**Background**

A builder of robot arms supplies rental fleets. The arms change hands often, are run hard and sometimes hit things. Each joint needs a housed harmonic (strain wave) reducer between its servo motor and the driven link. The reducer must carry the link on its own bearing and be exchangeable as one unit, without shimming.

**Goals**

- Ratio 100, with input speeds up to 5,500 rpm.
- Output torque of 67 Nm rated, 157 Nm at start and stop, and 284 Nm for a moment.
- A tilting moment of 140 Nm, together with a 1,400 N side force.
- Backlash of 20 arc seconds at most.
- A life of 6,000 hours at rated torque and 2,000 rpm input.
- Any mounting angle in dusty workshops, with no grease lost.

**Constraints**

- 3,000 units a year.
- At most 120 mm across, 60 mm long and 1.8 kg.
- Fixed link: the unit enters an 86 H7 bore from the motor side, and all that lies ahead of its mounting flange must pass through. Eight M5 bolts on a 96 mm circle, tightened to 9 Nm.
- Motor adapter: a flat face with a 67 H7 bore and pockets for those bolts' heads, and eight M5 screws on the same 96 mm circle, midway between the bolts.
- Motor: 14 mm shaft with a 5 mm DIN 6885 key and an end screw. The motor brings its own shaft seal.
- Driven link: a 20 mm spigot 10 mm long, eight M8 bolts on a 42 mm circle reaching in 12 mm at most, and a 53 × 1 O-ring on its face. Its bolts are set in thread sealant.
- The maker is a gear and bearing shop. Its grinders do only round and flat work, and steel that it has hardened itself can only be ground, not cut.

# The design

**What the joint asks of the gear**

At 75% efficiency the motor gives 67/100/0.75 = 0.9 Nm at rated load and 3.8 Nm at the 284 Nm peak. On a 63.5 mm working pitch circle that peak is 284/0.03175 = 8.9 kN of tooth force. For end thrust on the wave generator I allow 8,900 × 0.07 × tan 20° = 230 N.

The 86 mm bore sets the layout. The output bearing and its screws must fit inside it, so only the flange may be wider.

**Cup, not hat**

A hat-shaped flexible gear would leave the axis free, but its brim is screwed down outside the teeth. M3 heads around 64 mm teeth reach 75 mm. That leaves 5.5 mm of radius inside 86 for a bearing, and a 5 mm roller crossed at 45° takes 6.9. The bearing would have to move ahead of the brim and its screws, which adds length. A cup is screwed down at its floor, inside the tooth diameter, so the output bearing can start level with it.

The motor shaft fills the axis. The unit has no cables, and the robot's own pass outside.

**Two hundred teeth in two hundred and two**

An oval wave generator meshes at two places, so the tooth counts differ by two: 200/2 = 100. A stock module 0.3 hob with a large profile shift cuts the cup.

The cam lifts the rim by 0.29 mm. Over the balls the teeth engage by 0.41 mm on the major axis and clear by 0.16 on the minor. The cup's tips keep 0.11 from the rigid gear's roots.

The cup cones about its floor. At 33 mm long, its lift falls from 0.35 at the open end to 0.21 at the teeth's inner end. A 20 mm cup would run from 0.43 to 0.13, twice the change along the teeth. I keep 33 and hob the teeth along a line that takes out the remaining cone.

**A thin cup from tempered bar**

The barrel is 0.35 mm thick and the diaphragm 0.4, thickening toward a 3 mm boss. The highest shear is in the diaphragm near 49 mm diameter: 284,000/(2π × 24.5² × 0.416) = 181 MPa, against about 0.58 × 900 = 520 MPa at yield. In the rim, 0.6 mm thick under the teeth, bending it oval gives about 210,000 × 3 × 0.29 × 0.605/(2 × 31²) = 58 MPa, before any notch effect at the tooth roots. Thicker walls would carry more torque but bend harder, twice in every input turn.

The shop can't cut what it has hardened, and such a wall would distort in a quench. The cup is therefore cut from 42CrMo4 bar bought at 35 HRC, turned thin, hobbed and barrel-finished.

**Rigid gear in the housing**

A separate ring gear would add a joint and another centring fit. The fits as they stand can set the cup off centre by 0.019 + 0.015 + 0.015 = 0.05 mm at worst, which leaves 0.06 of the 0.11 at the roots. So the teeth are cut into the housing.

An aluminium housing would need a separate gear, and the mass limit leaves room for iron. At 3,000 a year the housing is sand-cast in ductile iron, turned all over and broached. Broaching needs a straight way through, so the relief and the 66 mm throat ahead of the teeth are wider than the 64.6 mm roots.

**One crossed roller row**

Two thin 60 × 78 × 10 ball bearings would fit the length. In an 86 mm bore, though, they leave a 4 mm wall, too little for the screws that hold them.

One row of 38 crossed rollers on a 62 mm circle takes load in every direction. The tilting case is 1,400 + 2 × 140/0.062 = 5.9 kN, against an estimated static rating of 13.6 kN: a factor of 2.3.

The outer ring is split so that the rollers can be loaded. The inner ring is whole and is also the output flange, because it holds the M8 and M6 threads. A 71 mm pilot centres the front half on the rear one. Screws alone, in 3.4 mm holes, would let the tracks shift by 0.2. The outer ring's halves are 100Cr6, hardened through to 60 HRC. In the output ring that would make the threads as hard as the track, and a blow could crack them and drop the link. It is therefore 18CrNiMo7-6, carburised on track and seal land only, with paste keeping the carbon out of all else, and then hardened. The threads stay tough at about 40 HRC. The case is 0.8 mm deep after grinding, and the rollers shear the track hardest only about 0.1 mm down. Tracks and seats are ground.

Sixteen M3 screws hold the bearing to the housing. The tilting case, taken to that joint, is 153 Nm and pulls the worst screw with 4 × 153/(16 × 0.079) = 480 N, against about 3.3 kN of preload. That preload needs heads that seat flat. The widest are 5.68 mm across and, with 0.2 of play in their holes, come in to 39.5 − 2.84 − 0.2 = 36.46 from the axis. The front ring's collar is therefore 71.8 across, and its root radius ends at 36.3. A 73 mm collar's root would reach 36.9, under the heads.

**Holding the cup's floor**

A clamp plate's sleeve centres the cup on the output ring. Eight M6 screws at 15 Nm give about 12.5 kN each, so friction carries 8 × 12,500 × 0.15 × 0.015 = 225 Nm. That covers start and stop, but not 284 Nm. Four 3 mm spring pins, at about 3.15 kN each in shear, add 4 × 3,150 × 0.013 = 164 Nm, which makes 389.

At the flange, the eight M5 bolts hold 8 × 9,000 × 0.15 × 0.048 = 518 Nm by friction.

**A wave generator that finds its own centre**

A cam fixed to the shaft would add any shaft offset straight to the lift at one lobe. An Oldham coupling lets the cam float. Its bores leave 0.5 mm all round the hub, though the hub's 0.4 mm root radius can cut that to 0.1 in one direction. Its lugs have 0.04 mm of play, which at the output is (0.04/21 + 0.04/18)/100 rad, or 9 arc seconds.

The cam can't be ground oval. It is finish-milled, gauged and sorted in steps of 0.002 mm of lift, and each gear set gets the grade that closes its mesh. The 42CrMo4 insert has the sliding lugs, so it is hardened and its lugs are ground flat.

**Bought parts and sealing**

Bought are the flexible bearing (45.2 × 61.34 × 9, 23 balls), rollers, 59 × 70 × 5 lip seal, O-rings, screws, spring pins and snap ring. One 72 × 1 O-ring seals each bearing joint, and an 80 × 2 ring seals the motor face. The driven link's O-ring closes the output bore and its threaded holes.

**Assembly and exchange**

1. The output ring and rollers go into the rear ring. Four joining screws close the front ring, and the seal is pressed in.
2. The cup, clamp plate and boss screws go on loosely. The pins are driven from the output face, then the screws are tightened.
3. The wave generator is built on its hub and pushed into the cup.
4. This group enters the housing from the front while the hub is turned slowly until both lobes mesh. The sixteen ring screws follow.

In the field the unit goes into the fixed link whole, and the motor's shaft enters the hub from behind. The end screw follows through the output bore, before the driven link is fitted. Its washer has to be wider than the hub's 15 mm mouth, so one of 16.5 × 3 mm must come with the unit; it isn't in the model yet. The clamp plate is bored to 17 to let it in; a 15 mm bore would stop it. The screw is set in thread locker at 1.5 Nm, with the output held. An M5 then clamps with about 1.5/(0.2 × 0.005) = 1,500 N, against 230 N of thrust, and the gear feels at most 1.5 × 100 = 150 Nm, even without losses, within the 157 of start and stop. Wave generator and gear set are exchanged together.

**Check against the brief**

- Ratio 100: met.
- 67, 157 and 284 Nm: to be tested. The joints and the cup's static shear hold on paper; fatigue of the cup and teeth is open. At 284 Nm the tips clear each other at entry by only an estimated 0.01 mm. The cam floats and the teeth centre the rim, so the cup's offset of 0.05 only tilts it. The full-height tips end 1.5 mm from the ball row, which lies 24.5 from the floor, so they lose 0.05 × 1.5/24.5 = 0.003 of that. Entry at peak torque has to be tried at the worst fits.
- 5,500 rpm: to be tested for heat and cage.
- Tilting load: to be tested, with a factor of 2.3 on an estimated rating.
- Backlash: 9 arc seconds from the lugs, provided the graded cam closes the teeth; to be measured on each unit.
- Life: estimated at 8,000 hours at 2,000 rpm, against 6,000, but no sum here shows it. The flexible bearing's load and rating have to be worked out before release, and the life is to be tested. At 3,500 rpm the estimate is only 4,600.
- Size: met, at 107 mm across and 52 long.
- Mass: 1.5 kg by estimate, to be weighed.
- Interfaces: met, with 86 and 67 mm h7 pilots, M5 holes and threads on 96 mm, a 14 mm hub bore with a 5 mm keyway, and at the output a 20 mm bore free for 12 mm, M8 threads on 42 mm and the 53 × 1 ring's groove.
- Exchange as one unit: met once the end screw's washer is added to the unit. No shims are needed, and the wave generator goes in with the unit, as the end screw and its 16.5 mm washer pass the clamp plate's 17 mm bore.
- Grease and dust: every opening has a seal or is closed by a neighbour; to be tested.

I accept two weak spots. Cams are matched to gear sets, so they aren't free spares. The peak torque relies on the pins as well as friction.

design.py (build123d, millimetres) builds the pieces and their assembly, and ends with product, the parts list, where each made piece names the folder of its shop programs. Its other words: bodies: what moves as one, the first standing still; joins: how the copies of a body hold; joints: a tree, each at 0 in the pose drawn; flexible: thin and springy; couples: gears, screws, belts and cables; order: each copy with the way it comes from, and how far; show: about six seconds of the product at work; stands: false if it is held, hung or bolted down; mounted: what a wall, door or bench holds; hosted: borne by the machine named in part_of; bends: pressed aside as the other moves; part_of: the larger machine; yearly: how many are made in a year; spec: the ratings, loads, sizes and flows of such a product; tolerances: datums, sizes and fits that matter, by piece.

FILE: design.py
"""Cup-type strain wave gear unit with a crossed roller output bearing: size 25, ratio 100.

Torque runs from the keyed input hub through the Oldham insert to the oval cam. The cam's flexible bearing presses the
toothed rim of the cup into the housing's internal teeth at two places, and each turn sets the cup back by two teeth.
The cup is screwed and dowelled to the output ring. Rated 67 Nm, 157 Nm at start and stop, 284 Nm for a moment, 5500 rpm in.
It runs in grease, shut in by the motor adapter behind and by the driven link in front.
"""
import math

from build123d import *


# Each piece is built about Z, which points to the output. A station (..._AT) counts from the flange's motor face.
UP = (Align.CENTER, Align.CENTER, Align.MIN)
EDGE = 0.3  # broken edge
LEAD = 0.5  # lead-in of bores, seats and spigots
SINK = 0.3  # countersink of a hole's mouth
ROOT_R = 0.4  # at the root of a turned shoulder
QUENCH_R = 0.5  # in the corners of hardened seats
SPIGOT_PLAY = 0.01  # taken off the spigots that centre the cup in the rigid gear; they are js6 in H6 bores
PITCH = {3: 0.5, 5: 0.8, 6: 1.0, 8: 1.25}  # ISO 261 coarse threads
SOCKET_SCREWS = {3: (5.5, 2.5), 6: (10, 5)}  # ISO 4762 head and key

# Gearing
CUP_TEETH, RING_TEETH, CUP_PITCH_D = 200, 202, 63.5  # the working pitch circle
RATIO = CUP_TEETH / (RING_TEETH - CUP_TEETH)
WAVE = 0.29  # the cam lifts the rim so far on its major axis and lets it fall as far on the minor
MODULE, PRESSURE_ANGLE, SHIFT = 0.3, 14.5, 5.5
TOOTH_EXTRA = 0.2  # the hob leaves the teeth so much thicker than the standard rack would
CUP_ROOT_D = MODULE * (CUP_TEETH - 2.5 + 2 * SHIFT)
CUP_TIP_D = 63.8  # turned short of the hob's full depth, so that the tips pass each other and never bottom
RING_TIP_D, RING_ROOT_D = 63.55, 64.6  # over the balls, teeth engage 0.41 on the major axis and clear by 0.16 on the minor
TIP_RELIEF, TIP_RELIEF_H = 0.07, 0.1  # eased off each flank of the rigid gear, so that loaded tips slide in
FLANK_ROOM = 0.005  # off each flank of the rigid gear, for the teeth beside the major axis, which close the mesh at rest

# Housing; the rigid gear (circular spline) is cut into its bore
FLANGE_D, FLANGE_T = 107, 10
PILOT_D, PILOT_L = 86, 5  # h7, centres the unit in the fixed link
BARREL_D, HOUSING_L = 85, 27.5
BOLT_CIRCLE, BOLTS, BOLT_HOLE = 96, 8, 5.5  # ISO 273 medium holes for M5 bolts
ADAPTER_THREAD, ADAPTER_ANGLE = 5, 180 / BOLTS  # midway between the bolt holes, for the motor adapter
MOTOR_PILOT_D, MOTOR_PILOT_L = 67, 3  # h7, centres the motor adapter
MOTOR_ORING = (80, 2)  # bore and cord
MOTOR_GROOVE_D, MOTOR_GROOVE_W, MOTOR_GROOVE_L = 80.2, 2.7, 1.5  # ISO 3601-2 face groove for a 2 mm cord
SPIGOT_D, SPIGOT_L = 70, 3.7  # centres the output bearing over a land of 3
THROAT_D, THROAT_AT = 66, 24  # the cup's teeth pass through here
TEETH_END_AT, TEETH_LEAD_L = 9.5, 1  # the cup enters over this lead-in
RELIEF_D, RELIEF_AT, RELIEF_CORNER = 72, 13, 1  # conical grease room ahead of the teeth

# Crossed roller bearing
HALF_T = 7  # each half of the outer ring
SPLIT_AT = HOUSING_L + HALF_T
TRACK_STEP = 2  # the track lies so far ahead of the split, on the rear half's pilot
TRACK_AT = SPLIT_AT + TRACK_STEP
SPLIT_PILOT_D, SPLIT_PILOT_L, SPLIT_PLAY = 71, 2.2, 0.01  # centres the front half; both are ground with their tracks
COLLAR_D, COLLAR_L = 71.8, 4  # its root radius clears the widest heads of the ring screws
SEAL_BORE, SEAL_D = 59, 70
SEAL_W, SEAL_SEAT_L = 5, 5.2
SEAL_DENTS, SEAL_DENT_CIRCLE, SEAL_DENT = 10, 65.3, (1.3, 2, 0.6)  # left by the pins that hold its stiffener in the mould
SEAL_PRESS, LIP_PRESS = 0.3, 0.5  # the case is so much larger than its seat and the lips smaller than their land
TRACK_D, ROLLERS = 62, 38  # a full row
ROLLER_D, ROLLER_L = 5, 4.8  # the preload is set by the rollers' grade
INNER_APEX, OUTER_APEX = (TRACK_D / 2 + side * ROLLER_D / math.sqrt(2) for side in (-1, 1))  # of the 90 degree vees
TRACK_RELIEF = 0.5  # half the width of the grinding relief at each apex
OUTER_BORE, INNER_D = 63.4, 60.6  # the rings' lands beside the vees
SPIGOT_SEAT_L = SPIGOT_L + 0.2
JOINT_ORING, JOINT_GROOVE_D = (72, 1), 71.4  # bore and cord; one at the split and one at the housing, outside their pilots
GROOVE_W, GROOVE_L = 1.4, 0.75  # ISO 3601-2 face groove for a 1 mm cord
SCREW_CIRCLE, RING_SCREWS, JOIN_SCREWS, RING_THREAD = 79, 16, 4, 3
RING_ANGLE = 180 / RING_SCREWS  # each joining screw sits midway between two ring screws
BEARING_ANGLE = 3 * RING_ANGLE  # of the joining screws against the flange's bolt holes
RING_HOLE, RING_SCREW_L, JOIN_SCREW_L = 3.4, 20, 12  # ISO 273 medium holes
RING_TAP_L, RING_DRILL_L, DRILL_POINT = 8, 10, 140  # blind holes in the housing

# Output ring
OUTPUT_FACE_AT = 46
OUTPUT_AT = 29.5  # its rear lip
OUTPUT_L = OUTPUT_FACE_AT - OUTPUT_AT
OUTPUT_BORE = 20  # H7, centres the driven link
OUTPUT_HOLES = 8
LOAD_CIRCLE, LOAD_THREAD = 42, 8  # tapped through: the load bolts go in 12 at most, with thread sealant
BOSS_CIRCLE, BOSS_THREAD, BOSS_ANGLE = 30, 6, 180 / OUTPUT_HOLES
DOWEL_CIRCLE, DOWELS, DOWEL_D = 26, 4, 3  # drilled H12 for ISO 8752 spring pins, which give where two holes are out of line
FACE_GROOVE_D = 53  # takes the driven link's 53 x 1 O-ring, which seals round the bore and all the holes
RECESS_D, RECESS_L = 52, 1.5  # takes the cup's boss
LAND_L = 5.5  # the seal's lips run here
OUTPUT_ANGLE = -3

# Flexspline
CUP_L, CUP_BORE, CUP_WALL = 33, 61.34, 0.35
CUP_AT = OUTPUT_AT + RECESS_L - CUP_L
RIM_L, RIM_RUNOUT, RUNOUT_D, RIM_BLEND = 12, 1, 62.3, 4  # the teeth run out, then the rim tapers into the barrel
MOUTH_LEAD = 0.15  # lead-in for the flexible bearing, small to spare the rim
BOSS_D, BOSS_T, BOSS_HOLE = 40, 3, 6.6
DIAPHRAGM_T, DIAPHRAGM_ROOT_T, DIAPHRAGM_KNEE_D = 0.4, 1.3, 46  # it thickens from the knee toward the boss
KNEE_R, BOSS_ROOT_R, CUP_CORNER_R = 15, 0.8, 1.2
FLOOR_AT = CUP_AT + CUP_L - BOSS_T

# Clamp plate
SLEEVE_BORE, SLEEVE_L = 17, 6  # passes the end screw's 16.5 washer; its sleeve ends 12 below the output face
PLATE_T, PLATE_EDGE_R = 3, 1  # rounded where the diaphragm flexes
BOSS_SCREW_L, DOWEL_L, DOWEL_WALL, DOWEL_SLIT = 14, 10, 0.6, 0.3

# Flexible ball bearing
WAVE_AT = 3.5  # its middle
WAVE_BORE, WAVE_OUTER_W, WAVE_INNER_W, WAVE_RING_T = 45.2, 9, 8, 1.7
WAVE_PLAY = 0.01  # on the cam and in the cup
BEARING_WAVE, CAM_WAVE = WAVE + WAVE_PLAY / 2, WAVE + WAVE_PLAY  # each is more oval by the play outside it, so the rim gets its full lift
CAM_GRADE = 0.002  # cams are sorted in these steps of lift, and each gear set gets the one that closes its mesh
BALLS, BALL_D = 23, 5.556  # 7/32 inch
BALL_CIRCLE, RACE_R = (WAVE_BORE + CUP_BORE) / 2, 0.52 * BALL_D
CAGE_T, CAGE_W, CAGE_BACK, POCKET_PLAY = 2.6, 5, 3.9, 0.05

# Lead of the cup's teeth: how far they are sunk, at distances from its open end
# The cup cones about its floor, so the lift falls from 0.35 at the open end to 0.21 at the teeth's inner end. The tooth line
# takes this out and frees both ends: the flanks bear from 2 to 10, and at rest they are lightly preloaded over the balls.
# That outlasts a cam's grade and its end play, so the only backlash is that of the Oldham lugs, 9 arc seconds at the output.
BALL_ROW, CREST = WAVE_AT - CUP_AT, 10
TOOTH_LINE = [(0, 0.09), (2, 0.04), (BALL_ROW, 0), (CREST, -0.02), (RIM_L + RIM_RUNOUT, 0.08)]
FULL_TIP_L = 7  # the tips have their full height from the ball row to here
MOUTH_TIP_DROP, INNER_TIP_DROP = 0.09, 0.15  # the tips are turned lower toward both ends

# Wave generator on an Oldham hub
HUB_AT, HUB_L, HUB_D = -6, 20.2, 26
HUB_FLANGE_D, HUB_FLANGE_T = 42, 3.5
INPUT_BORE, KEY_W, KEY_TOP = 14, 5, 16.3  # H7 for the motor shaft, with a DIN 6885 keyway
FLOAT_BORE = 27  # cam and insert float 0.5 about the hub
CAM_SHOULDER_D, CAM_SHOULDER_T = 47.5, 1  # the flexible bearing stops here
CAM_L = CAM_SHOULDER_T + WAVE_INNER_W
CAM_AT = WAVE_AT + WAVE_INNER_W / 2 - CAM_L
END_PLAY = 0.1  # at each sliding face of the coupling
INSERT_D, INSERT_T = 55, 3  # its rim keeps the ball cage in
INSERT_AT = CAM_AT + CAM_L + END_PLAY
SLOT_W, SLOT_R, LUG_H, LUG_PLAY = 8, 2.2, 2.5, 0.04
CAM_SLOT_SPAN, CAM_SLOT_L, CAM_LUG_D = 41.5, 3, 36
HUB_SLOT_SPAN, HUB_LUG_BORE = 26.4, 33  # between the notches' ends, and inside the lugs
WASHER_D, WASHER_BORE, WASHER_T = 36, 26.4, 0.8
WASHER_AT = CAM_AT - END_PLAY - WASHER_T
CLIP_GROOVE_D, CLIP_GROOVE_W, CLIP_T = 24.9, 1.3, 1.2  # DIN 471 for a 26 shaft
CLIP_AT = WASHER_AT - CLIP_T  # the washer bears on the ring, so the groove's play adds nothing to the cam's


def half_section(corners):
    """The outline through corners (radius, z) in the XZ plane; a third number rounds that corner."""
    with BuildSketch(Plane.XZ) as section:
        with BuildLine():
            Polyline(*(corner[:2] for corner in corners), close=True)
        make_face()
        for r, z, radius in (corner for corner in corners if len(corner) == 3):
            fillet(section.vertices().sort_by_distance((r, z, 0))[0], radius)
    return section.sketch


def from_above(z):
    return Location((0, 0, z))


def from_below(z):
    return Location((0, 0, z), (180, 0, 0))


def sunk_hole(d, depth):
    CounterSinkHole(d / 2, d / 2 + SINK, depth, counter_sink_angle=90)


def polar(radius, degrees):
    return radius * math.cos(math.radians(degrees)), radius * math.sin(math.radians(degrees))


def circle_of(d, count, start=0):
    """Evenly spaced (x, y) on a circle."""
    return [polar(d / 2, start + 360 * k / count) for k in range(count)]


def tooth_thickness(d):
    """Of the cup's involute tooth over the balls, on the circle of diameter d."""
    pressure = math.radians(PRESSURE_ANGLE)
    there = math.acos(MODULE * CUP_TEETH * math.cos(pressure) / d)
    reference = (math.pi / 2 + 2 * SHIFT * math.tan(pressure) + TOOTH_EXTRA / MODULE) / CUP_TEETH
    return d * (reference + math.tan(pressure) - pressure - math.tan(there) + there)


def cup_gap():
    """One gap of the cup's teeth, on +X, along the tooth line; its root is round, and so short a flank is straight within 0.003."""
    foot, tip = (polar(d / 2, 180 / CUP_TEETH - math.degrees(tooth_thickness(d) / d)) for d in (CUP_ROOT_D + MODULE, CUP_TIP_D + MODULE / 5))
    with BuildPart() as gap:
        for (z0, sunk0), (z1, sunk1) in zip(TOOTH_LINE, TOOTH_LINE[1:]):
            with BuildSketch(Plane((-sunk0, 0, z0))):
                with BuildLine():
                    Polyline(foot, tip, (tip[0], -tip[1]), (foot[0], -foot[1]))
                    ThreePointArc(foot, (CUP_ROOT_D / 2, 0), (foot[0], -foot[1]))
                make_face()
            run = Vector(sunk0 - sunk1, 0, z1 - z0)
            extrude(amount=run.length, dir=run.normalized())
    return gap.part


def ring_gear_outline():
    """Each gap of the rigid gear is a tooth of the cup as it stands on the major axis, over the balls; one lies on +X."""
    flank = [(RING_TIP_D, TIP_RELIEF), (RING_TIP_D + 2 * TIP_RELIEF_H, 0), (RING_ROOT_D, 0)]
    return [polar(d / 2, 360 * k / RING_TEETH + side * math.degrees((tooth_thickness(d - 2 * WAVE) + 2 * (relief + FLANK_ROOM)) / d))
            for k in range(RING_TEETH) for side in (-1, 1) for d, relief in flank[::-side]]


def face_groove(inner_d, width, z):
    """The plan of an O-ring's groove, in the face at z."""
    with BuildSketch(Plane.XY.offset(z)) as groove:
        Circle(inner_d / 2 + width)
        Circle(inner_d / 2, mode=Mode.SUBTRACT)
    return groove.sketch


def housing_section():
    """From the motor pilot: the rear and the flange's rim, the barrel, and the bore from its front."""
    flange, pilot, barrel, spigot = FLANGE_D / 2, PILOT_D / 2, BARREL_D / 2, (SPIGOT_D - SPIGOT_PLAY) / 2
    motor, throat, relief, gear = MOTOR_PILOT_D / 2, THROAT_D / 2, RELIEF_D / 2, RING_TIP_D / 2
    back, top = -MOTOR_PILOT_L, HOUSING_L + SPIGOT_L
    rear = [(motor - EDGE, back), (motor, back + EDGE), (motor, 0, ROOT_R), (flange - LEAD, 0), (flange, LEAD)]
    front = [(flange, FLANGE_T - LEAD), (flange - LEAD, FLANGE_T), (pilot, FLANGE_T, ROOT_R), (pilot, FLANGE_T + PILOT_L - LEAD),
             (barrel, FLANGE_T + PILOT_L), (barrel, HOUSING_L - EDGE), (barrel - EDGE, HOUSING_L),
             (spigot, HOUSING_L, ROOT_R), (spigot, top - EDGE), (spigot - EDGE, top)]
    bore = [(throat + LEAD, top), (throat, top - LEAD), (throat, THROAT_AT), (relief, RELIEF_AT), (relief, TEETH_END_AT + RELIEF_CORNER),
            (relief - RELIEF_CORNER, TEETH_END_AT), (gear + LEAD, TEETH_END_AT), (gear, TEETH_END_AT - TEETH_LEAD_L),
            (gear, back + LEAD), (gear + LEAD, back)]
    return rear, front, bore


def make_housing():
    rear, front, bore = housing_section()
    core = (RING_THREAD - PITCH[RING_THREAD]) / 2
    with BuildPart() as housing:
        revolve(half_section(rear + front + bore), axis=Axis.Z)
        extrude(face_groove(MOTOR_GROOVE_D, MOTOR_GROOVE_W, 0), amount=MOTOR_GROOVE_L, mode=Mode.SUBTRACT)
        extrude(face_groove(JOINT_GROOVE_D, GROOVE_W, HOUSING_L), amount=-GROOVE_L, mode=Mode.SUBTRACT)
        with Locations(from_above(FLANGE_T), from_below(0)):
            with PolarLocations(BOLT_CIRCLE / 2, BOLTS):
                sunk_hole(BOLT_HOLE, FLANGE_T)
            with PolarLocations(BOLT_CIRCLE / 2, BOLTS, ADAPTER_ANGLE):
                sunk_hole(ADAPTER_THREAD, FLANGE_T)
        with Locations(from_above(HOUSING_L)), PolarLocations(SCREW_CIRCLE / 2, RING_SCREWS):
            sunk_hole(RING_THREAD, RING_TAP_L)
            Hole(core, RING_DRILL_L)
        with Locations(from_below(HOUSING_L - RING_DRILL_L)), PolarLocations(SCREW_CIRCLE / 2, RING_SCREWS):
            Cone(core, 0, core / math.tan(math.radians(DRILL_POINT / 2)), align=UP, mode=Mode.SUBTRACT)
        with BuildSketch(Plane.XY.offset(RELIEF_AT)):
            Polygon(*ring_gear_outline(), align=None)
        extrude(amount=-RELIEF_AT - MOTOR_PILOT_L, mode=Mode.SUBTRACT)
    return housing.part


def outer_flank(track, way, reach, stock=0.0):
    """A flank of the outer vee, on side way (1 or -1) of the track at z = track: from the bore until it is reach from that plane."""
    apex = OUTER_APEX - stock * math.sqrt(2)
    return [(OUTER_BORE / 2, track + way * (apex - OUTER_BORE / 2)), (apex - reach, track + way * reach)]


def make_rear_ring():
    barrel, bore, seat, pilot, top = BARREL_D / 2, OUTER_BORE / 2, SPIGOT_D / 2, (SPLIT_PILOT_D - SPLIT_PLAY) / 2, HALF_T + SPLIT_PILOT_L
    with BuildPart() as ring:
        revolve(half_section([
            (seat + ROOT_R, 0), (barrel - EDGE, 0), (barrel, EDGE), (barrel, HALF_T - EDGE), (barrel - EDGE, HALF_T),
            (pilot, HALF_T), (pilot, top - EDGE), (pilot - EDGE, top), *reversed(outer_flank(HALF_T + TRACK_STEP, -1, TRACK_STEP - SPLIT_PILOT_L)),
            (bore, SPIGOT_SEAT_L + EDGE), (bore + EDGE, SPIGOT_SEAT_L), (seat, SPIGOT_SEAT_L, QUENCH_R), (seat, ROOT_R),
        ]), axis=Axis.Z)
        extrude(face_groove(JOINT_GROOVE_D, GROOVE_W, HALF_T), amount=-GROOVE_L, mode=Mode.SUBTRACT)
        with Locations(from_above(HALF_T)):
            with PolarLocations(SCREW_CIRCLE / 2, RING_SCREWS, RING_ANGLE):
                Hole(RING_HOLE / 2, HALF_T)
            with PolarLocations(SCREW_CIRCLE / 2, JOIN_SCREWS):
                sunk_hole(RING_THREAD, HALF_T)
    return ring.part


def make_front_ring():
    barrel, collar, seat, pilot, top = BARREL_D / 2, COLLAR_D / 2, SEAL_D / 2, SPLIT_PILOT_D / 2, HALF_T + COLLAR_L
    with BuildPart() as ring:
        revolve(half_section([
            *outer_flank(TRACK_STEP, 1, TRACK_RELIEF), (pilot, TRACK_STEP + TRACK_RELIEF, QUENCH_R), (pilot, EDGE), (pilot + EDGE, 0),
            (barrel - EDGE, 0), (barrel, EDGE), (barrel, HALF_T - EDGE), (barrel - EDGE, HALF_T),
            (collar, HALF_T, ROOT_R), (collar, top - EDGE), (collar - EDGE, top), (seat + EDGE, top), (seat, top - LEAD),
            (seat, top - SEAL_SEAT_L, QUENCH_R), (OUTER_BORE / 2, top - SEAL_SEAT_L),
        ]), axis=Axis.Z)
        with Locations(from_above(HALF_T)):
            with PolarLocations(SCREW_CIRCLE / 2, RING_SCREWS, RING_ANGLE):
                Hole(RING_HOLE / 2, HALF_T)
            with PolarLocations(SCREW_CIRCLE / 2, JOIN_SCREWS):
                Hole(RING_HOLE / 2, HALF_T)
    return ring.part


def make_output_ring():
    """The bearing's inner ring and the output flange in one."""
    bore, land, rim, track = OUTPUT_BORE / 2, SEAL_BORE / 2, INNER_D / 2, TRACK_AT - OUTPUT_AT
    flank = rim - INNER_APEX
    with BuildPart() as ring:
        revolve(half_section([
            (bore + EDGE, RECESS_L), (RECESS_D / 2, RECESS_L), (RECESS_D / 2 + RECESS_L, 0), (rim - EDGE, 0), (rim, EDGE),
            (rim, track - flank), (INNER_APEX + TRACK_RELIEF, track - TRACK_RELIEF), (INNER_APEX, track - TRACK_RELIEF),
            (INNER_APEX, track + TRACK_RELIEF), (INNER_APEX + TRACK_RELIEF, track + TRACK_RELIEF), (rim, track + flank),
            (rim, OUTPUT_L - LAND_L - (rim - land)), (land, OUTPUT_L - LAND_L), (land, OUTPUT_L - LEAD), (land - EDGE, OUTPUT_L),
            (bore + EDGE, OUTPUT_L), (bore, OUTPUT_L - EDGE), (bore, RECESS_L + EDGE),
        ]), axis=Axis.Z)
        extrude(face_groove(FACE_GROOVE_D, GROOVE_W, OUTPUT_L), amount=-GROOVE_L, mode=Mode.SUBTRACT)
        with Locations(from_above(OUTPUT_L)), PolarLocations(LOAD_CIRCLE / 2, OUTPUT_HOLES):
            sunk_hole(LOAD_THREAD, OUTPUT_L)
        with Locations(from_above(OUTPUT_L), from_below(RECESS_L)), PolarLocations(BOSS_CIRCLE / 2, OUTPUT_HOLES, BOSS_ANGLE):
            sunk_hole(BOSS_THREAD, OUTPUT_L)
        with Locations(from_above(OUTPUT_L)), PolarLocations(DOWEL_CIRCLE / 2, DOWELS):
            Hole(DOWEL_D / 2, OUTPUT_L)
    return ring.part


def cup_section():
    """The inside from the open end to the boss, and the outside from the boss back to the open end."""
    bore, barrel, tip, root = CUP_BORE / 2, CUP_BORE / 2 + CUP_WALL, CUP_TIP_D / 2, RUNOUT_D / 2
    floor, boss, hole, mouth = CUP_L - BOSS_T, BOSS_D / 2, OUTPUT_BORE / 2, CUP_TIP_D / 2 - MOUTH_TIP_DROP
    inside = [(bore + MOUTH_LEAD, 0), (bore, LEAD), (bore, floor, CUP_CORNER_R), (hole + EDGE, floor), (hole, floor + EDGE),
              (hole, CUP_L - EDGE), (hole + EDGE, CUP_L)]
    outside = [(boss - EDGE, CUP_L), (boss, CUP_L - EDGE), (boss, floor + DIAPHRAGM_ROOT_T, BOSS_ROOT_R),
               (DIAPHRAGM_KNEE_D / 2, floor + DIAPHRAGM_T, KNEE_R), (barrel, floor + DIAPHRAGM_T, CUP_CORNER_R + DIAPHRAGM_T),
               (barrel, RIM_L + RIM_BLEND), (root, RIM_L + RIM_RUNOUT),
               (tip - INNER_TIP_DROP, RIM_L), (tip, FULL_TIP_L), (tip, BALL_ROW), (mouth, EDGE), (mouth - EDGE, 0)]
    return inside, outside


def make_flexspline():
    # In the unit the wave generator presses the rim oval, into the rigid gear at two places; drawn round as it is made
    inside, outside = cup_section()
    gap = cup_gap()
    with BuildPart() as cup:
        revolve(half_section(inside + outside), axis=Axis.Z)
        with Locations(from_above(CUP_L)):
            with PolarLocations(BOSS_CIRCLE / 2, OUTPUT_HOLES, BOSS_ANGLE):
                Hole(BOSS_HOLE / 2, BOSS_T)
            with PolarLocations(DOWEL_CIRCLE / 2, DOWELS):
                sunk_hole(DOWEL_D, BOSS_T)
        with PolarLocations(0, CUP_TEETH, 180 / CUP_TEETH):
            add(gap, mode=Mode.SUBTRACT)
    return cup.part


def make_clamp_plate():
    """Its sleeve centres the cup on the output ring."""
    bore, sleeve, rim, top = SLEEVE_BORE / 2, (OUTPUT_BORE - SPIGOT_PLAY) / 2, BOSS_D / 2, PLATE_T + SLEEVE_L
    with BuildPart() as plate:
        revolve(half_section([
            (bore + EDGE, 0), (rim - EDGE, 0), (rim, EDGE), (rim, PLATE_T, PLATE_EDGE_R), (sleeve, PLATE_T), (sleeve, top - LEAD),
            (sleeve - LEAD, top), (bore + LEAD, top), (bore, top - LEAD), (bore, EDGE),
        ]), axis=Axis.Z)
        with PolarLocations(BOSS_CIRCLE / 2, OUTPUT_HOLES, BOSS_ANGLE):
            Hole(BOSS_HOLE / 2)
    return plate.part


def make_cam():
    mean = (WAVE_BORE - WAVE_PLAY) / 2
    with BuildPart() as cam:
        with BuildSketch():
            Ellipse(mean + CAM_WAVE, mean - CAM_WAVE)  # finish-milled and graded, as the grinder does no ovals
        extrude(amount=CAM_L)
        chamfer(cam.edges().sort_by(Axis.Z)[-1], EDGE)
        Cylinder(CAM_SHOULDER_D / 2, CAM_SHOULDER_T, align=UP)
        with Locations(from_above(CAM_L), from_below(0)):
            sunk_hole(FLOAT_BORE, CAM_L)
        with BuildSketch(Plane.XY.offset(CAM_L)):
            RectangleRounded(SLOT_W, CAM_SLOT_SPAN, SLOT_R)
        extrude(amount=-CAM_SLOT_L, mode=Mode.SUBTRACT)
    return cam.part


def make_oldham_insert():
    """A disc with two lugs along Y for the cam and two along X for the hub."""
    bore, rim, half = FLOAT_BORE / 2, INSERT_D / 2, (SLOT_W - LUG_PLAY) / 2
    with BuildPart() as insert:
        Cylinder(rim, INSERT_T, align=UP)
        chamfer(insert.edges().filter_by(GeomType.CIRCLE), EDGE)
        for plane, inner_d, outer_d in ((Plane.XY.offset(INSERT_T), HUB_LUG_BORE, HUB_FLANGE_D),
                                        (Plane((0, 0, 0), x_dir=(0, 1, 0), z_dir=(0, 0, -1)), FLOAT_BORE, CAM_LUG_D)):
            with BuildSketch(plane):
                Circle(outer_d / 2)
                Circle(inner_d / 2, mode=Mode.SUBTRACT)
                Rectangle(outer_d, 2 * half, mode=Mode.INTERSECT)
            extrude(amount=LUG_H)
        ends = insert.edges().filter_by(GeomType.LINE).group_by(Axis.Z)
        chamfer(ends[0] + ends[-1], EDGE)
        Hole(bore)
    return insert.part


def make_input_hub():
    bore, shaft, flange, under = INPUT_BORE / 2, HUB_D / 2, HUB_FLANGE_D / 2, HUB_L - HUB_FLANGE_T
    groove, wall = CLIP_GROOVE_D / 2, CLIP_AT + CLIP_GROOVE_W - HUB_AT
    with BuildPart() as hub:
        revolve(half_section([
            (bore + LEAD, 0), (shaft - LEAD, 0), (shaft, LEAD), (shaft, wall - CLIP_GROOVE_W), (groove, wall - CLIP_GROOVE_W),
            (groove, wall), (shaft, wall), (shaft, under, ROOT_R), (flange - EDGE, under), (flange, under + EDGE),
            (flange, HUB_L - EDGE), (flange - EDGE, HUB_L), (bore + LEAD, HUB_L), (bore, HUB_L - LEAD), (bore, LEAD),
        ]), axis=Axis.Z)
        with BuildSketch(Plane.XY.offset(HUB_L)):
            with PolarLocations(HUB_SLOT_SPAN / 2, 2):
                RectangleRounded(flange, SLOT_W, SLOT_R, align=(Align.MIN, Align.CENTER))
        extrude(amount=-HUB_L, mode=Mode.SUBTRACT)
        with BuildSketch():
            Rectangle(KEY_W, KEY_TOP - bore, align=(Align.CENTER, Align.MIN))
        extrude(amount=HUB_L, mode=Mode.SUBTRACT)
    return hub.part


def make_rub_washer():
    with BuildPart() as washer:
        Cylinder(WASHER_D / 2, WASHER_T, align=UP)
        Hole(WASHER_BORE / 2)
    return washer.part


def make_snap_ring():
    """DIN 471 26 x 1.2, seated in its groove."""
    seat, back, ear, gap, eye = CLIP_GROOVE_D / 2, 3.1, 4.5, 2, 2
    with BuildPart() as ring:
        with BuildSketch():
            with Locations((0, -back / 4)):
                Circle(seat + 0.75 * back)
            with Locations((0, seat + ear)):
                RectangleRounded(gap + 2 * ear, 1.5 * ear, ear / 3, align=(Align.CENTER, Align.MAX))
                Rectangle(gap, 3 * ear, mode=Mode.SUBTRACT)
            Circle(seat, mode=Mode.SUBTRACT)
            with Locations((0, seat + ear / 2)), GridLocations(gap + ear, 0, 2, 1):
                Circle(eye / 2, mode=Mode.SUBTRACT)
        extrude(amount=CLIP_T)
    return ring.part


def ball_places():
    """On the ball circle, once the cam has pressed it oval."""
    return [(x * (BALL_CIRCLE / 2 + BEARING_WAVE), y * (BALL_CIRCLE / 2 - BEARING_WAVE)) for x, y in circle_of(2, BALLS)]


def make_wave_ring(seat_d, width, side):
    """A ring of the flexible bearing (side -1 inner, 1 outer), oval as the cam holds it."""
    race = BALL_CIRCLE / 2 + side * (BALL_D / 2 - RACE_R)
    with BuildPart() as ring:
        with BuildSketch(Plane.XZ):
            with Locations(((seat_d - side * WAVE_RING_T) / 2, 0)):
                RectangleRounded(WAVE_RING_T, width, EDGE)
            with Locations((race, 0)):
                Circle(RACE_R, mode=Mode.SUBTRACT)
        revolve(axis=Axis.Z)
        scale(by=(1 + 2 * BEARING_WAVE / seat_d, 1 - 2 * BEARING_WAVE / seat_d, 1))
    return ring.part


def make_ball():
    with BuildPart() as ball:
        Sphere(BALL_D / 2)
    return ball.part


def make_ball_cage():
    """A nylon crown cage, snapped over the balls from the side of the Oldham insert."""
    outer, inner = (BALL_CIRCLE + CAGE_T) / 2, (BALL_CIRCLE - CAGE_T) / 2
    with BuildPart() as cage:
        with BuildSketch(Plane.XY.offset(CAGE_BACK)):
            Ellipse(outer + BEARING_WAVE, outer - BEARING_WAVE)
            Ellipse(inner + BEARING_WAVE, inner - BEARING_WAVE, mode=Mode.SUBTRACT)
        extrude(amount=-CAGE_W)
        with Locations(ball_places()):
            Sphere(BALL_D / 2 + POCKET_PLAY, mode=Mode.SUBTRACT)
    return cage.part


def make_roller():
    with BuildPart() as roller:
        Cylinder(ROLLER_D / 2, ROLLER_L)
        chamfer(roller.edges().filter_by(GeomType.CIRCLE), EDGE)
    return roller.part


def make_dowel():
    """An ISO 8752 spring pin, closed to the size of its hole; it is 3.4 across when free."""
    with BuildPart() as pin:
        Cylinder(DOWEL_D / 2, DOWEL_L, align=UP)
        chamfer(pin.edges().filter_by(GeomType.CIRCLE), EDGE)
        Hole(DOWEL_D / 2 - DOWEL_WALL)
        Box(DOWEL_D, DOWEL_SLIT, DOWEL_L, align=(Align.MIN, Align.CENTER, Align.MIN), mode=Mode.SUBTRACT)
    return pin.part


def make_lip_seal():
    """Rubber-cased shaft seal with a dust lip: DIN 3760 form AS, in the slim size that is sold for such bearings."""
    lip, case, face, wall, step = (SEAL_BORE - LIP_PRESS) / 2, (SEAL_D + SEAL_PRESS) / 2, SEAL_W, 1.2, 0.15
    with BuildPart() as seal:
        revolve(half_section([
            (case - wall, 0), (case - LEAD, 0), (case, 0.8), (case, face - 0.6), (case - 0.7, face),
            (case - 1.5, face), (case - 1.6, face - step), (lip + 2.5, face - step), (lip + 2.4, face), (lip + 2, face),
            (lip + 1.6, face - 0.5), (lip + 1.1, face - 0.3), (lip, face - 0.6), (lip, face - 0.9), (lip + 1, face - 1.5),
            (lip, 1.3), (lip + 0.6, 0.5), (lip + 2.2, 0.5), (lip + 2.2, 1.8), (lip + 1.9, 2.4),
            (lip + 2.2, face - wall), (case - wall, face - wall),
        ]), axis=Axis.Z)
        with Locations((0, 0, face)), PolarLocations(SEAL_DENT_CIRCLE / 2, SEAL_DENTS):
            Box(*SEAL_DENT, align=(Align.CENTER, Align.CENTER, Align.MAX), mode=Mode.SUBTRACT)
    return seal.part


def make_oring(bore, cord):
    with BuildPart() as ring:
        Torus((bore + cord) / 2, cord / 2)
    return ring.part


def make_socket_screw(d, length):
    head, key = SOCKET_SCREWS[d]
    with BuildPart() as screw:
        Cylinder(head / 2, d, align=UP)
        fillet(screw.edges().sort_by(Axis.Z)[-1], d / 10)
        with Locations((0, 0, -length)):
            Cylinder(d / 2, length, align=UP)
        chamfer(screw.edges().sort_by(Axis.Z)[0], d / 10)
        with BuildSketch(Plane.XY.offset(d)):
            RegularPolygon(key / 2, 6, major_radius=False)
        extrude(amount=-0.55 * d, mode=Mode.SUBTRACT)
    return screw.part


RING_HOLES = circle_of(SCREW_CIRCLE, RING_SCREWS, RING_ANGLE)
JOIN_HOLES = circle_of(SCREW_CIRCLE, JOIN_SCREWS)
BOSS_HOLES = circle_of(BOSS_CIRCLE, OUTPUT_HOLES, BOSS_ANGLE)
DOWEL_HOLES = circle_of(DOWEL_CIRCLE, DOWELS)
ROLLER_ANGLES = [360 * k / ROLLERS for k in range(ROLLERS)]
SCREW_SEAT_AT = SPLIT_AT + HALF_T

UNIT = Location((0, 0, FLANGE_D / 2), (90, 0, 0))
BEARING = UNIT * Rot(Z=BEARING_ANGLE)
OUTPUT = UNIT * Rot(Z=OUTPUT_ANGLE)
INPUT = UNIT * Rot(Z=-RATIO * OUTPUT_ANGLE)  # so the cam's major axis lies where teeth face gaps

if __name__ == "__main__":
    roller, dowel, ball = make_roller(), make_dowel(), make_ball()
    ring_screw = make_socket_screw(RING_THREAD, RING_SCREW_L)
    join_screw = make_socket_screw(RING_THREAD, JOIN_SCREW_L)
    boss_screw = make_socket_screw(BOSS_THREAD, BOSS_SCREW_L)
    joint_oring = make_oring(*JOINT_ORING)
    assembly = Compound(children=[
        UNIT * make_housing(),  # Housing-1
        BEARING * Pos(Z=HOUSING_L) * make_rear_ring(),  # Rear outer ring-1
        BEARING * Pos(Z=SPLIT_AT) * make_front_ring(),  # Front outer ring-1
        UNIT * Pos(Z=SCREW_SEAT_AT + COLLAR_L - SEAL_SEAT_L) * make_lip_seal(),  # Lip seal-1
        UNIT * Pos(Z=HOUSING_L - GROOVE_L / 2) * joint_oring,  # Joint O-ring-1
        UNIT * Pos(Z=SPLIT_AT - GROOVE_L / 2) * joint_oring,  # Joint O-ring-2
        UNIT * Pos(Z=MOTOR_GROOVE_L - MOTOR_ORING[1] / 2) * make_oring(*MOTOR_ORING),  # Motor O-ring-1
        *[BEARING * Pos(x, y, SCREW_SEAT_AT) * ring_screw for x, y in RING_HOLES],  # Ring screw
        *[BEARING * Pos(x, y, SCREW_SEAT_AT) * join_screw for x, y in JOIN_HOLES],  # Joining screw
        *[UNIT * Rot(Z=a) * Pos(TRACK_D / 2, 0, TRACK_AT) * Rot(Y=45 * (-1) ** k) * roller for k, a in enumerate(ROLLER_ANGLES)],  # Roller
        OUTPUT * Pos(Z=OUTPUT_AT) * make_output_ring(),  # Output ring-1
        OUTPUT * Pos(Z=CUP_AT) * make_flexspline(),  # Flexspline-1
        OUTPUT * Pos(Z=FLOOR_AT - PLATE_T) * make_clamp_plate(),  # Clamp plate-1
        *[OUTPUT * Pos(x, y, FLOOR_AT) * dowel for x, y in DOWEL_HOLES],  # Dowel
        *[OUTPUT * Pos(x, y, FLOOR_AT - PLATE_T) * Rot(X=180) * boss_screw for x, y in BOSS_HOLES],  # Boss screw
        INPUT * Pos(Z=HUB_AT) * make_input_hub(),  # Input hub-1
        INPUT * Pos(Z=INSERT_AT) * make_oldham_insert(),  # Oldham insert-1
        INPUT * Pos(Z=CAM_AT) * make_cam(),  # Cam-1
        INPUT * Pos(Z=WASHER_AT) * make_rub_washer(),  # Rub washer-1
        INPUT * Pos(Z=CLIP_AT) * make_snap_ring(),  # Snap ring-1
        INPUT * Pos(Z=WAVE_AT) * make_wave_ring(WAVE_BORE, WAVE_INNER_W, -1),  # Wave bearing inner ring-1
        INPUT * Pos(Z=WAVE_AT) * make_wave_ring(CUP_BORE - WAVE_PLAY, WAVE_OUTER_W, 1),  # Wave bearing outer ring-1
        INPUT * Pos(Z=WAVE_AT) * make_ball_cage(),  # Wave bearing cage-1
        *[INPUT * Pos(x, y, WAVE_AT) * ball for x, y in ball_places()],  # Wave bearing ball
    ])


def copies(name, count):
    return [f"{name}-{k + 1}" for k in range(count)]


def on_axis(station):
    return [0, -station, FLANGE_D / 2]


FRONT, BACK = [0, -1, 0], [0, 1, 0]
RATED_NM, MOMENTARY_NM, EFFICIENCY = 67, 284, 0.75
TILTING_NM, TILTING_ARM = 140, 100  # the allowed moment on the output bearing, tried at this distance from its track
WAVE_BEARING = f"flexible ball bearing {WAVE_BORE} x {CUP_BORE} x {WAVE_OUTER_W}, class P4"
WAVE_BEARING_PARTS = ["Wave bearing inner ring-1", "Wave bearing outer ring-1", "Wave bearing cage-1", *copies("Wave bearing ball", BALLS)]

# The unit is sold without motor, brake, encoder or cable, so it has no drives and no supply.
product = {
    "name": "Harmonic drive reducer unit, cup type, size 25, ratio 100",
    "yearly": 3000,
    "part_of": "robot joint with its servo motor",
    "stands": False,
    "mounted": ["Housing-1"],
    "pieces": {
        "Housing": {"folder": "housing", "material": "ductile iron", "finish": "bright steel"},
        # The outer rings are hardened through to 60 HRC. The output ring is case-hardened on its track and seal land only,
        # so that its threads stay tough. Tracks, pilots and seating faces are ground afterwards.
        "Rear outer ring": {"folder": "rear_ring", "material": "bearing steel 100Cr6", "finish": "bright steel"},
        "Front outer ring": {"folder": "front_ring", "material": "bearing steel 100Cr6", "finish": "bright steel"},
        "Output ring": {"folder": "output_ring", "material": "alloy steel 18CrNiMo7-6", "finish": "bright steel"},
        # Cup, cam and hub are cut cold from bar that is bought quenched and tempered to 35 HRC; the cup is not forged
        "Flexspline": {"folder": "flexspline", "material": "alloy steel 42CrMo4", "finish": "bright steel", "flexible": True},
        "Clamp plate": {"folder": "clamp_plate", "material": "steel C45", "finish": "bright steel"},
        "Cam": {"folder": "cam", "material": "alloy steel 42CrMo4", "finish": "bright steel"},
        "Oldham insert": {"folder": "oldham_insert", "material": "alloy steel 42CrMo4", "finish": "bright steel"},
        "Input hub": {"folder": "input_hub", "material": "alloy steel 42CrMo4", "finish": "bright steel"},
        "Rub washer": {"folder": "rub_washer", "material": "spring steel", "finish": "bright steel"},
        "Roller": {"bought": f"bearing roller {ROLLER_D} x {ROLLER_L}, hardened and ground", "material": "bearing steel 100Cr6", "finish": "bright steel", "grams": 0.7},
        "Lip seal": {"bought": f"rotary shaft seal {SEAL_BORE} x {SEAL_D} x {SEAL_W}, NBR", "material": "rubber NBR", "finish": "black rubber", "grams": 7},
        "Joint O-ring": {"bought": "ORING {}x{}".format(*JOINT_ORING), "material": "rubber NBR", "finish": "black rubber"},
        "Motor O-ring": {"bought": "ORING {}x{}".format(*MOTOR_ORING), "material": "rubber NBR", "finish": "black rubber"},
        # All screws are class 12.9 and set with a sealing thread locker: M3 at 2 Nm, M6 at 15 Nm.
        "Ring screw": {"bought": f"ISO4762 M{RING_THREAD}x{RING_SCREW_L}", "finish": "blackened steel"},
        "Joining screw": {"bought": f"ISO4762 M{RING_THREAD}x{JOIN_SCREW_L}", "finish": "blackened steel"},
        "Boss screw": {"bought": f"ISO4762 M{BOSS_THREAD}x{BOSS_SCREW_L}", "finish": "blackened steel"},
        "Dowel": {"bought": f"slotted spring pin ISO 8752, {DOWEL_D} x {DOWEL_L}", "material": "spring steel", "finish": "blackened steel", "grams": 0.35},
        "Snap ring": {"bought": f"circlip DIN 471 {HUB_D} x {CLIP_T}", "material": "spring steel", "finish": "blackened steel", "grams": 2, "flexible": True},
        "Wave bearing inner ring": {"bought": WAVE_BEARING, "material": "bearing steel 100Cr6", "finish": "bright steel", "grams": 14},
        "Wave bearing outer ring": {"bought": WAVE_BEARING, "material": "bearing steel 100Cr6", "finish": "bright steel", "grams": 21},
        "Wave bearing ball": {"bought": WAVE_BEARING, "material": "bearing steel 100Cr6", "finish": "chrome", "grams": 0.7},
        "Wave bearing cage": {"bought": WAVE_BEARING, "material": "PA6", "finish": "#d8cfae plastic", "grams": 1},
    },
    "bodies": {
        "housing": ["Housing-1"],
        "output": ["Output ring-1", "Flexspline-1", "Clamp plate-1", *copies("Dowel", DOWELS), *copies("Boss screw", OUTPUT_HOLES)],
        "wave generator": ["Input hub-1", "Oldham insert-1", "Cam-1", "Rub washer-1", "Snap ring-1", *WAVE_BEARING_PARTS],
    },
    "joins": [
        ["Lip seal-1", "Front outer ring-1", "press"],
        ["Motor O-ring-1", "Housing-1", "press"],  # grease keeps it in its groove until the motor adapter squeezes it
        ["Snap ring-1", "Input hub-1", "snap"],
        *[[name, "Output ring-1", "press"] for name in copies("Dowel", DOWELS)],
    ],
    "joints": [
        # The motor's shaft carries the hub, and its end screw holds the wave generator along the axis.
        {"name": "input", "type": "hinge", "on": "housing", "moves": "wave generator", "at": on_axis(WAVE_AT), "axis": FRONT, "hosted": True},
        {"name": "output", "type": "hinge", "on": "housing", "moves": "output", "at": on_axis(TRACK_AT), "axis": FRONT},
    ],
    # The wave bearing only flexes the cup; the ratio comes from the cup's 200 teeth in the housing's 202
    "couples": [{"follows": "output", "drive": "input", "ratio": -1 / RATIO, "between": ["Flexspline-1", "Wave bearing outer ring-1"]}],
    "bends": [["Flexspline-1", "Wave bearing outer ring-1"], ["Flexspline-1", "Housing-1"]],
    "order": [
        {"put": ["Housing-1"]},
        {"group": "wave generator", "steps": [
            {"put": ["Cam-1"]},
            {"put": WAVE_BEARING_PARTS, "from": FRONT, "travel": 15},
            {"put": ["Oldham insert-1"], "from": FRONT, "travel": 10},
            {"put": ["Input hub-1"], "from": FRONT, "travel": 25},
            {"put": ["Rub washer-1"], "from": BACK, "travel": 10},
            {"put": ["Snap ring-1"], "from": BACK, "travel": 10},
        ]},
        {"group": "output bearing", "steps": [
            {"put": ["Rear outer ring-1"]},
            {"put": ["Output ring-1"], "from": FRONT, "travel": 20},
            *[{"put": [name], "from": [x, -1, z], "travel": 20} for name, (x, z) in zip(copies("Roller", ROLLERS), circle_of(2, ROLLERS))],
            {"put": ["Joint O-ring-2"], "from": FRONT, "travel": 20},
            {"put": ["Front outer ring-1"], "from": FRONT, "travel": 20},
            {"put": copies("Joining screw", JOIN_SCREWS), "from": FRONT, "travel": 20},
            {"put": ["Lip seal-1"], "from": FRONT, "travel": 10},
            # The plate's sleeve alone centres the cup. The screws are run in loose, and tightened once the pins have clocked it.
            {"put": ["Flexspline-1"], "from": BACK, "travel": 10},
            {"put": ["Clamp plate-1"], "from": BACK, "travel": 40},
            {"put": copies("Boss screw", OUTPUT_HOLES), "from": BACK, "travel": 45},
            {"put": copies("Dowel", DOWELS), "from": FRONT, "travel": 25},
            {"put": ["@wave generator"], "from": BACK, "travel": 25},
        ]},
        {"put": ["Joint O-ring-1"], "from": FRONT, "travel": 10},
        # The wave generator holds the rim oval; its hub is turned slowly from behind until the teeth find the gaps at both lobes.
        {"put": ["@output bearing"], "from": FRONT, "travel": 45},
        {"put": copies("Ring screw", RING_SCREWS), "from": FRONT, "travel": 30},
        {"put": ["Motor O-ring-1"], "from": BACK, "travel": 10},
    ],
    # These fits centre the cup in the rigid gear, with the ground H6 bores of the rear outer ring and the output ring.
    "tolerances": {
        "Housing": {"features": [{"at": [(SPIGOT_D - SPIGOT_PLAY) / 2, 0, HOUSING_L + SPIGOT_L / 2], "size": "js6"}]},
        "Clamp plate": {"features": [{"at": [(OUTPUT_BORE - SPIGOT_PLAY) / 2, 0, PLATE_T + SLEEVE_L / 2], "size": "js6"}]},
        "Flexspline": {"features": [{"at": [OUTPUT_BORE / 2, 0, CUP_L - BOSS_T / 2], "size": "H6"}]},
    },
    "show": [
        {"move": {"input": 720}, "seconds": 1.5, "steady": True},
        {"move": {"input": 200 * RATIO}, "seconds": 3},
        {"move": {"input": 110 * RATIO}, "seconds": 1.5},
    ],
    "spec": {
        "size": [FLANGE_D, OUTPUT_FACE_AT - HUB_AT, FLANGE_D],
        "grams": 1500,
        "mates": [["Output ring-1", f"PCD {LOAD_CIRCLE}"], ["Output ring-1", f"M{LOAD_THREAD}"], ["Housing-1", f"PCD {BOLT_CIRCLE}"]],
        "work": [{"drive": "input", "by": "motor", "out": "output", "travel": 360 / RATIO, "newtons": 1000 * RATED_NM, "rated": 1000 * RATED_NM / RATIO / EFFICIENCY}],
        "loads": [
            {"joint": "output", "newton_metres": MOMENTARY_NM},
            {"on": "Output ring-1", "newtons": 1000 * TILTING_NM / TILTING_ARM, "way": [0, 0, -1], "at": on_axis(TRACK_AT + TILTING_ARM)},
        ],
    },
}
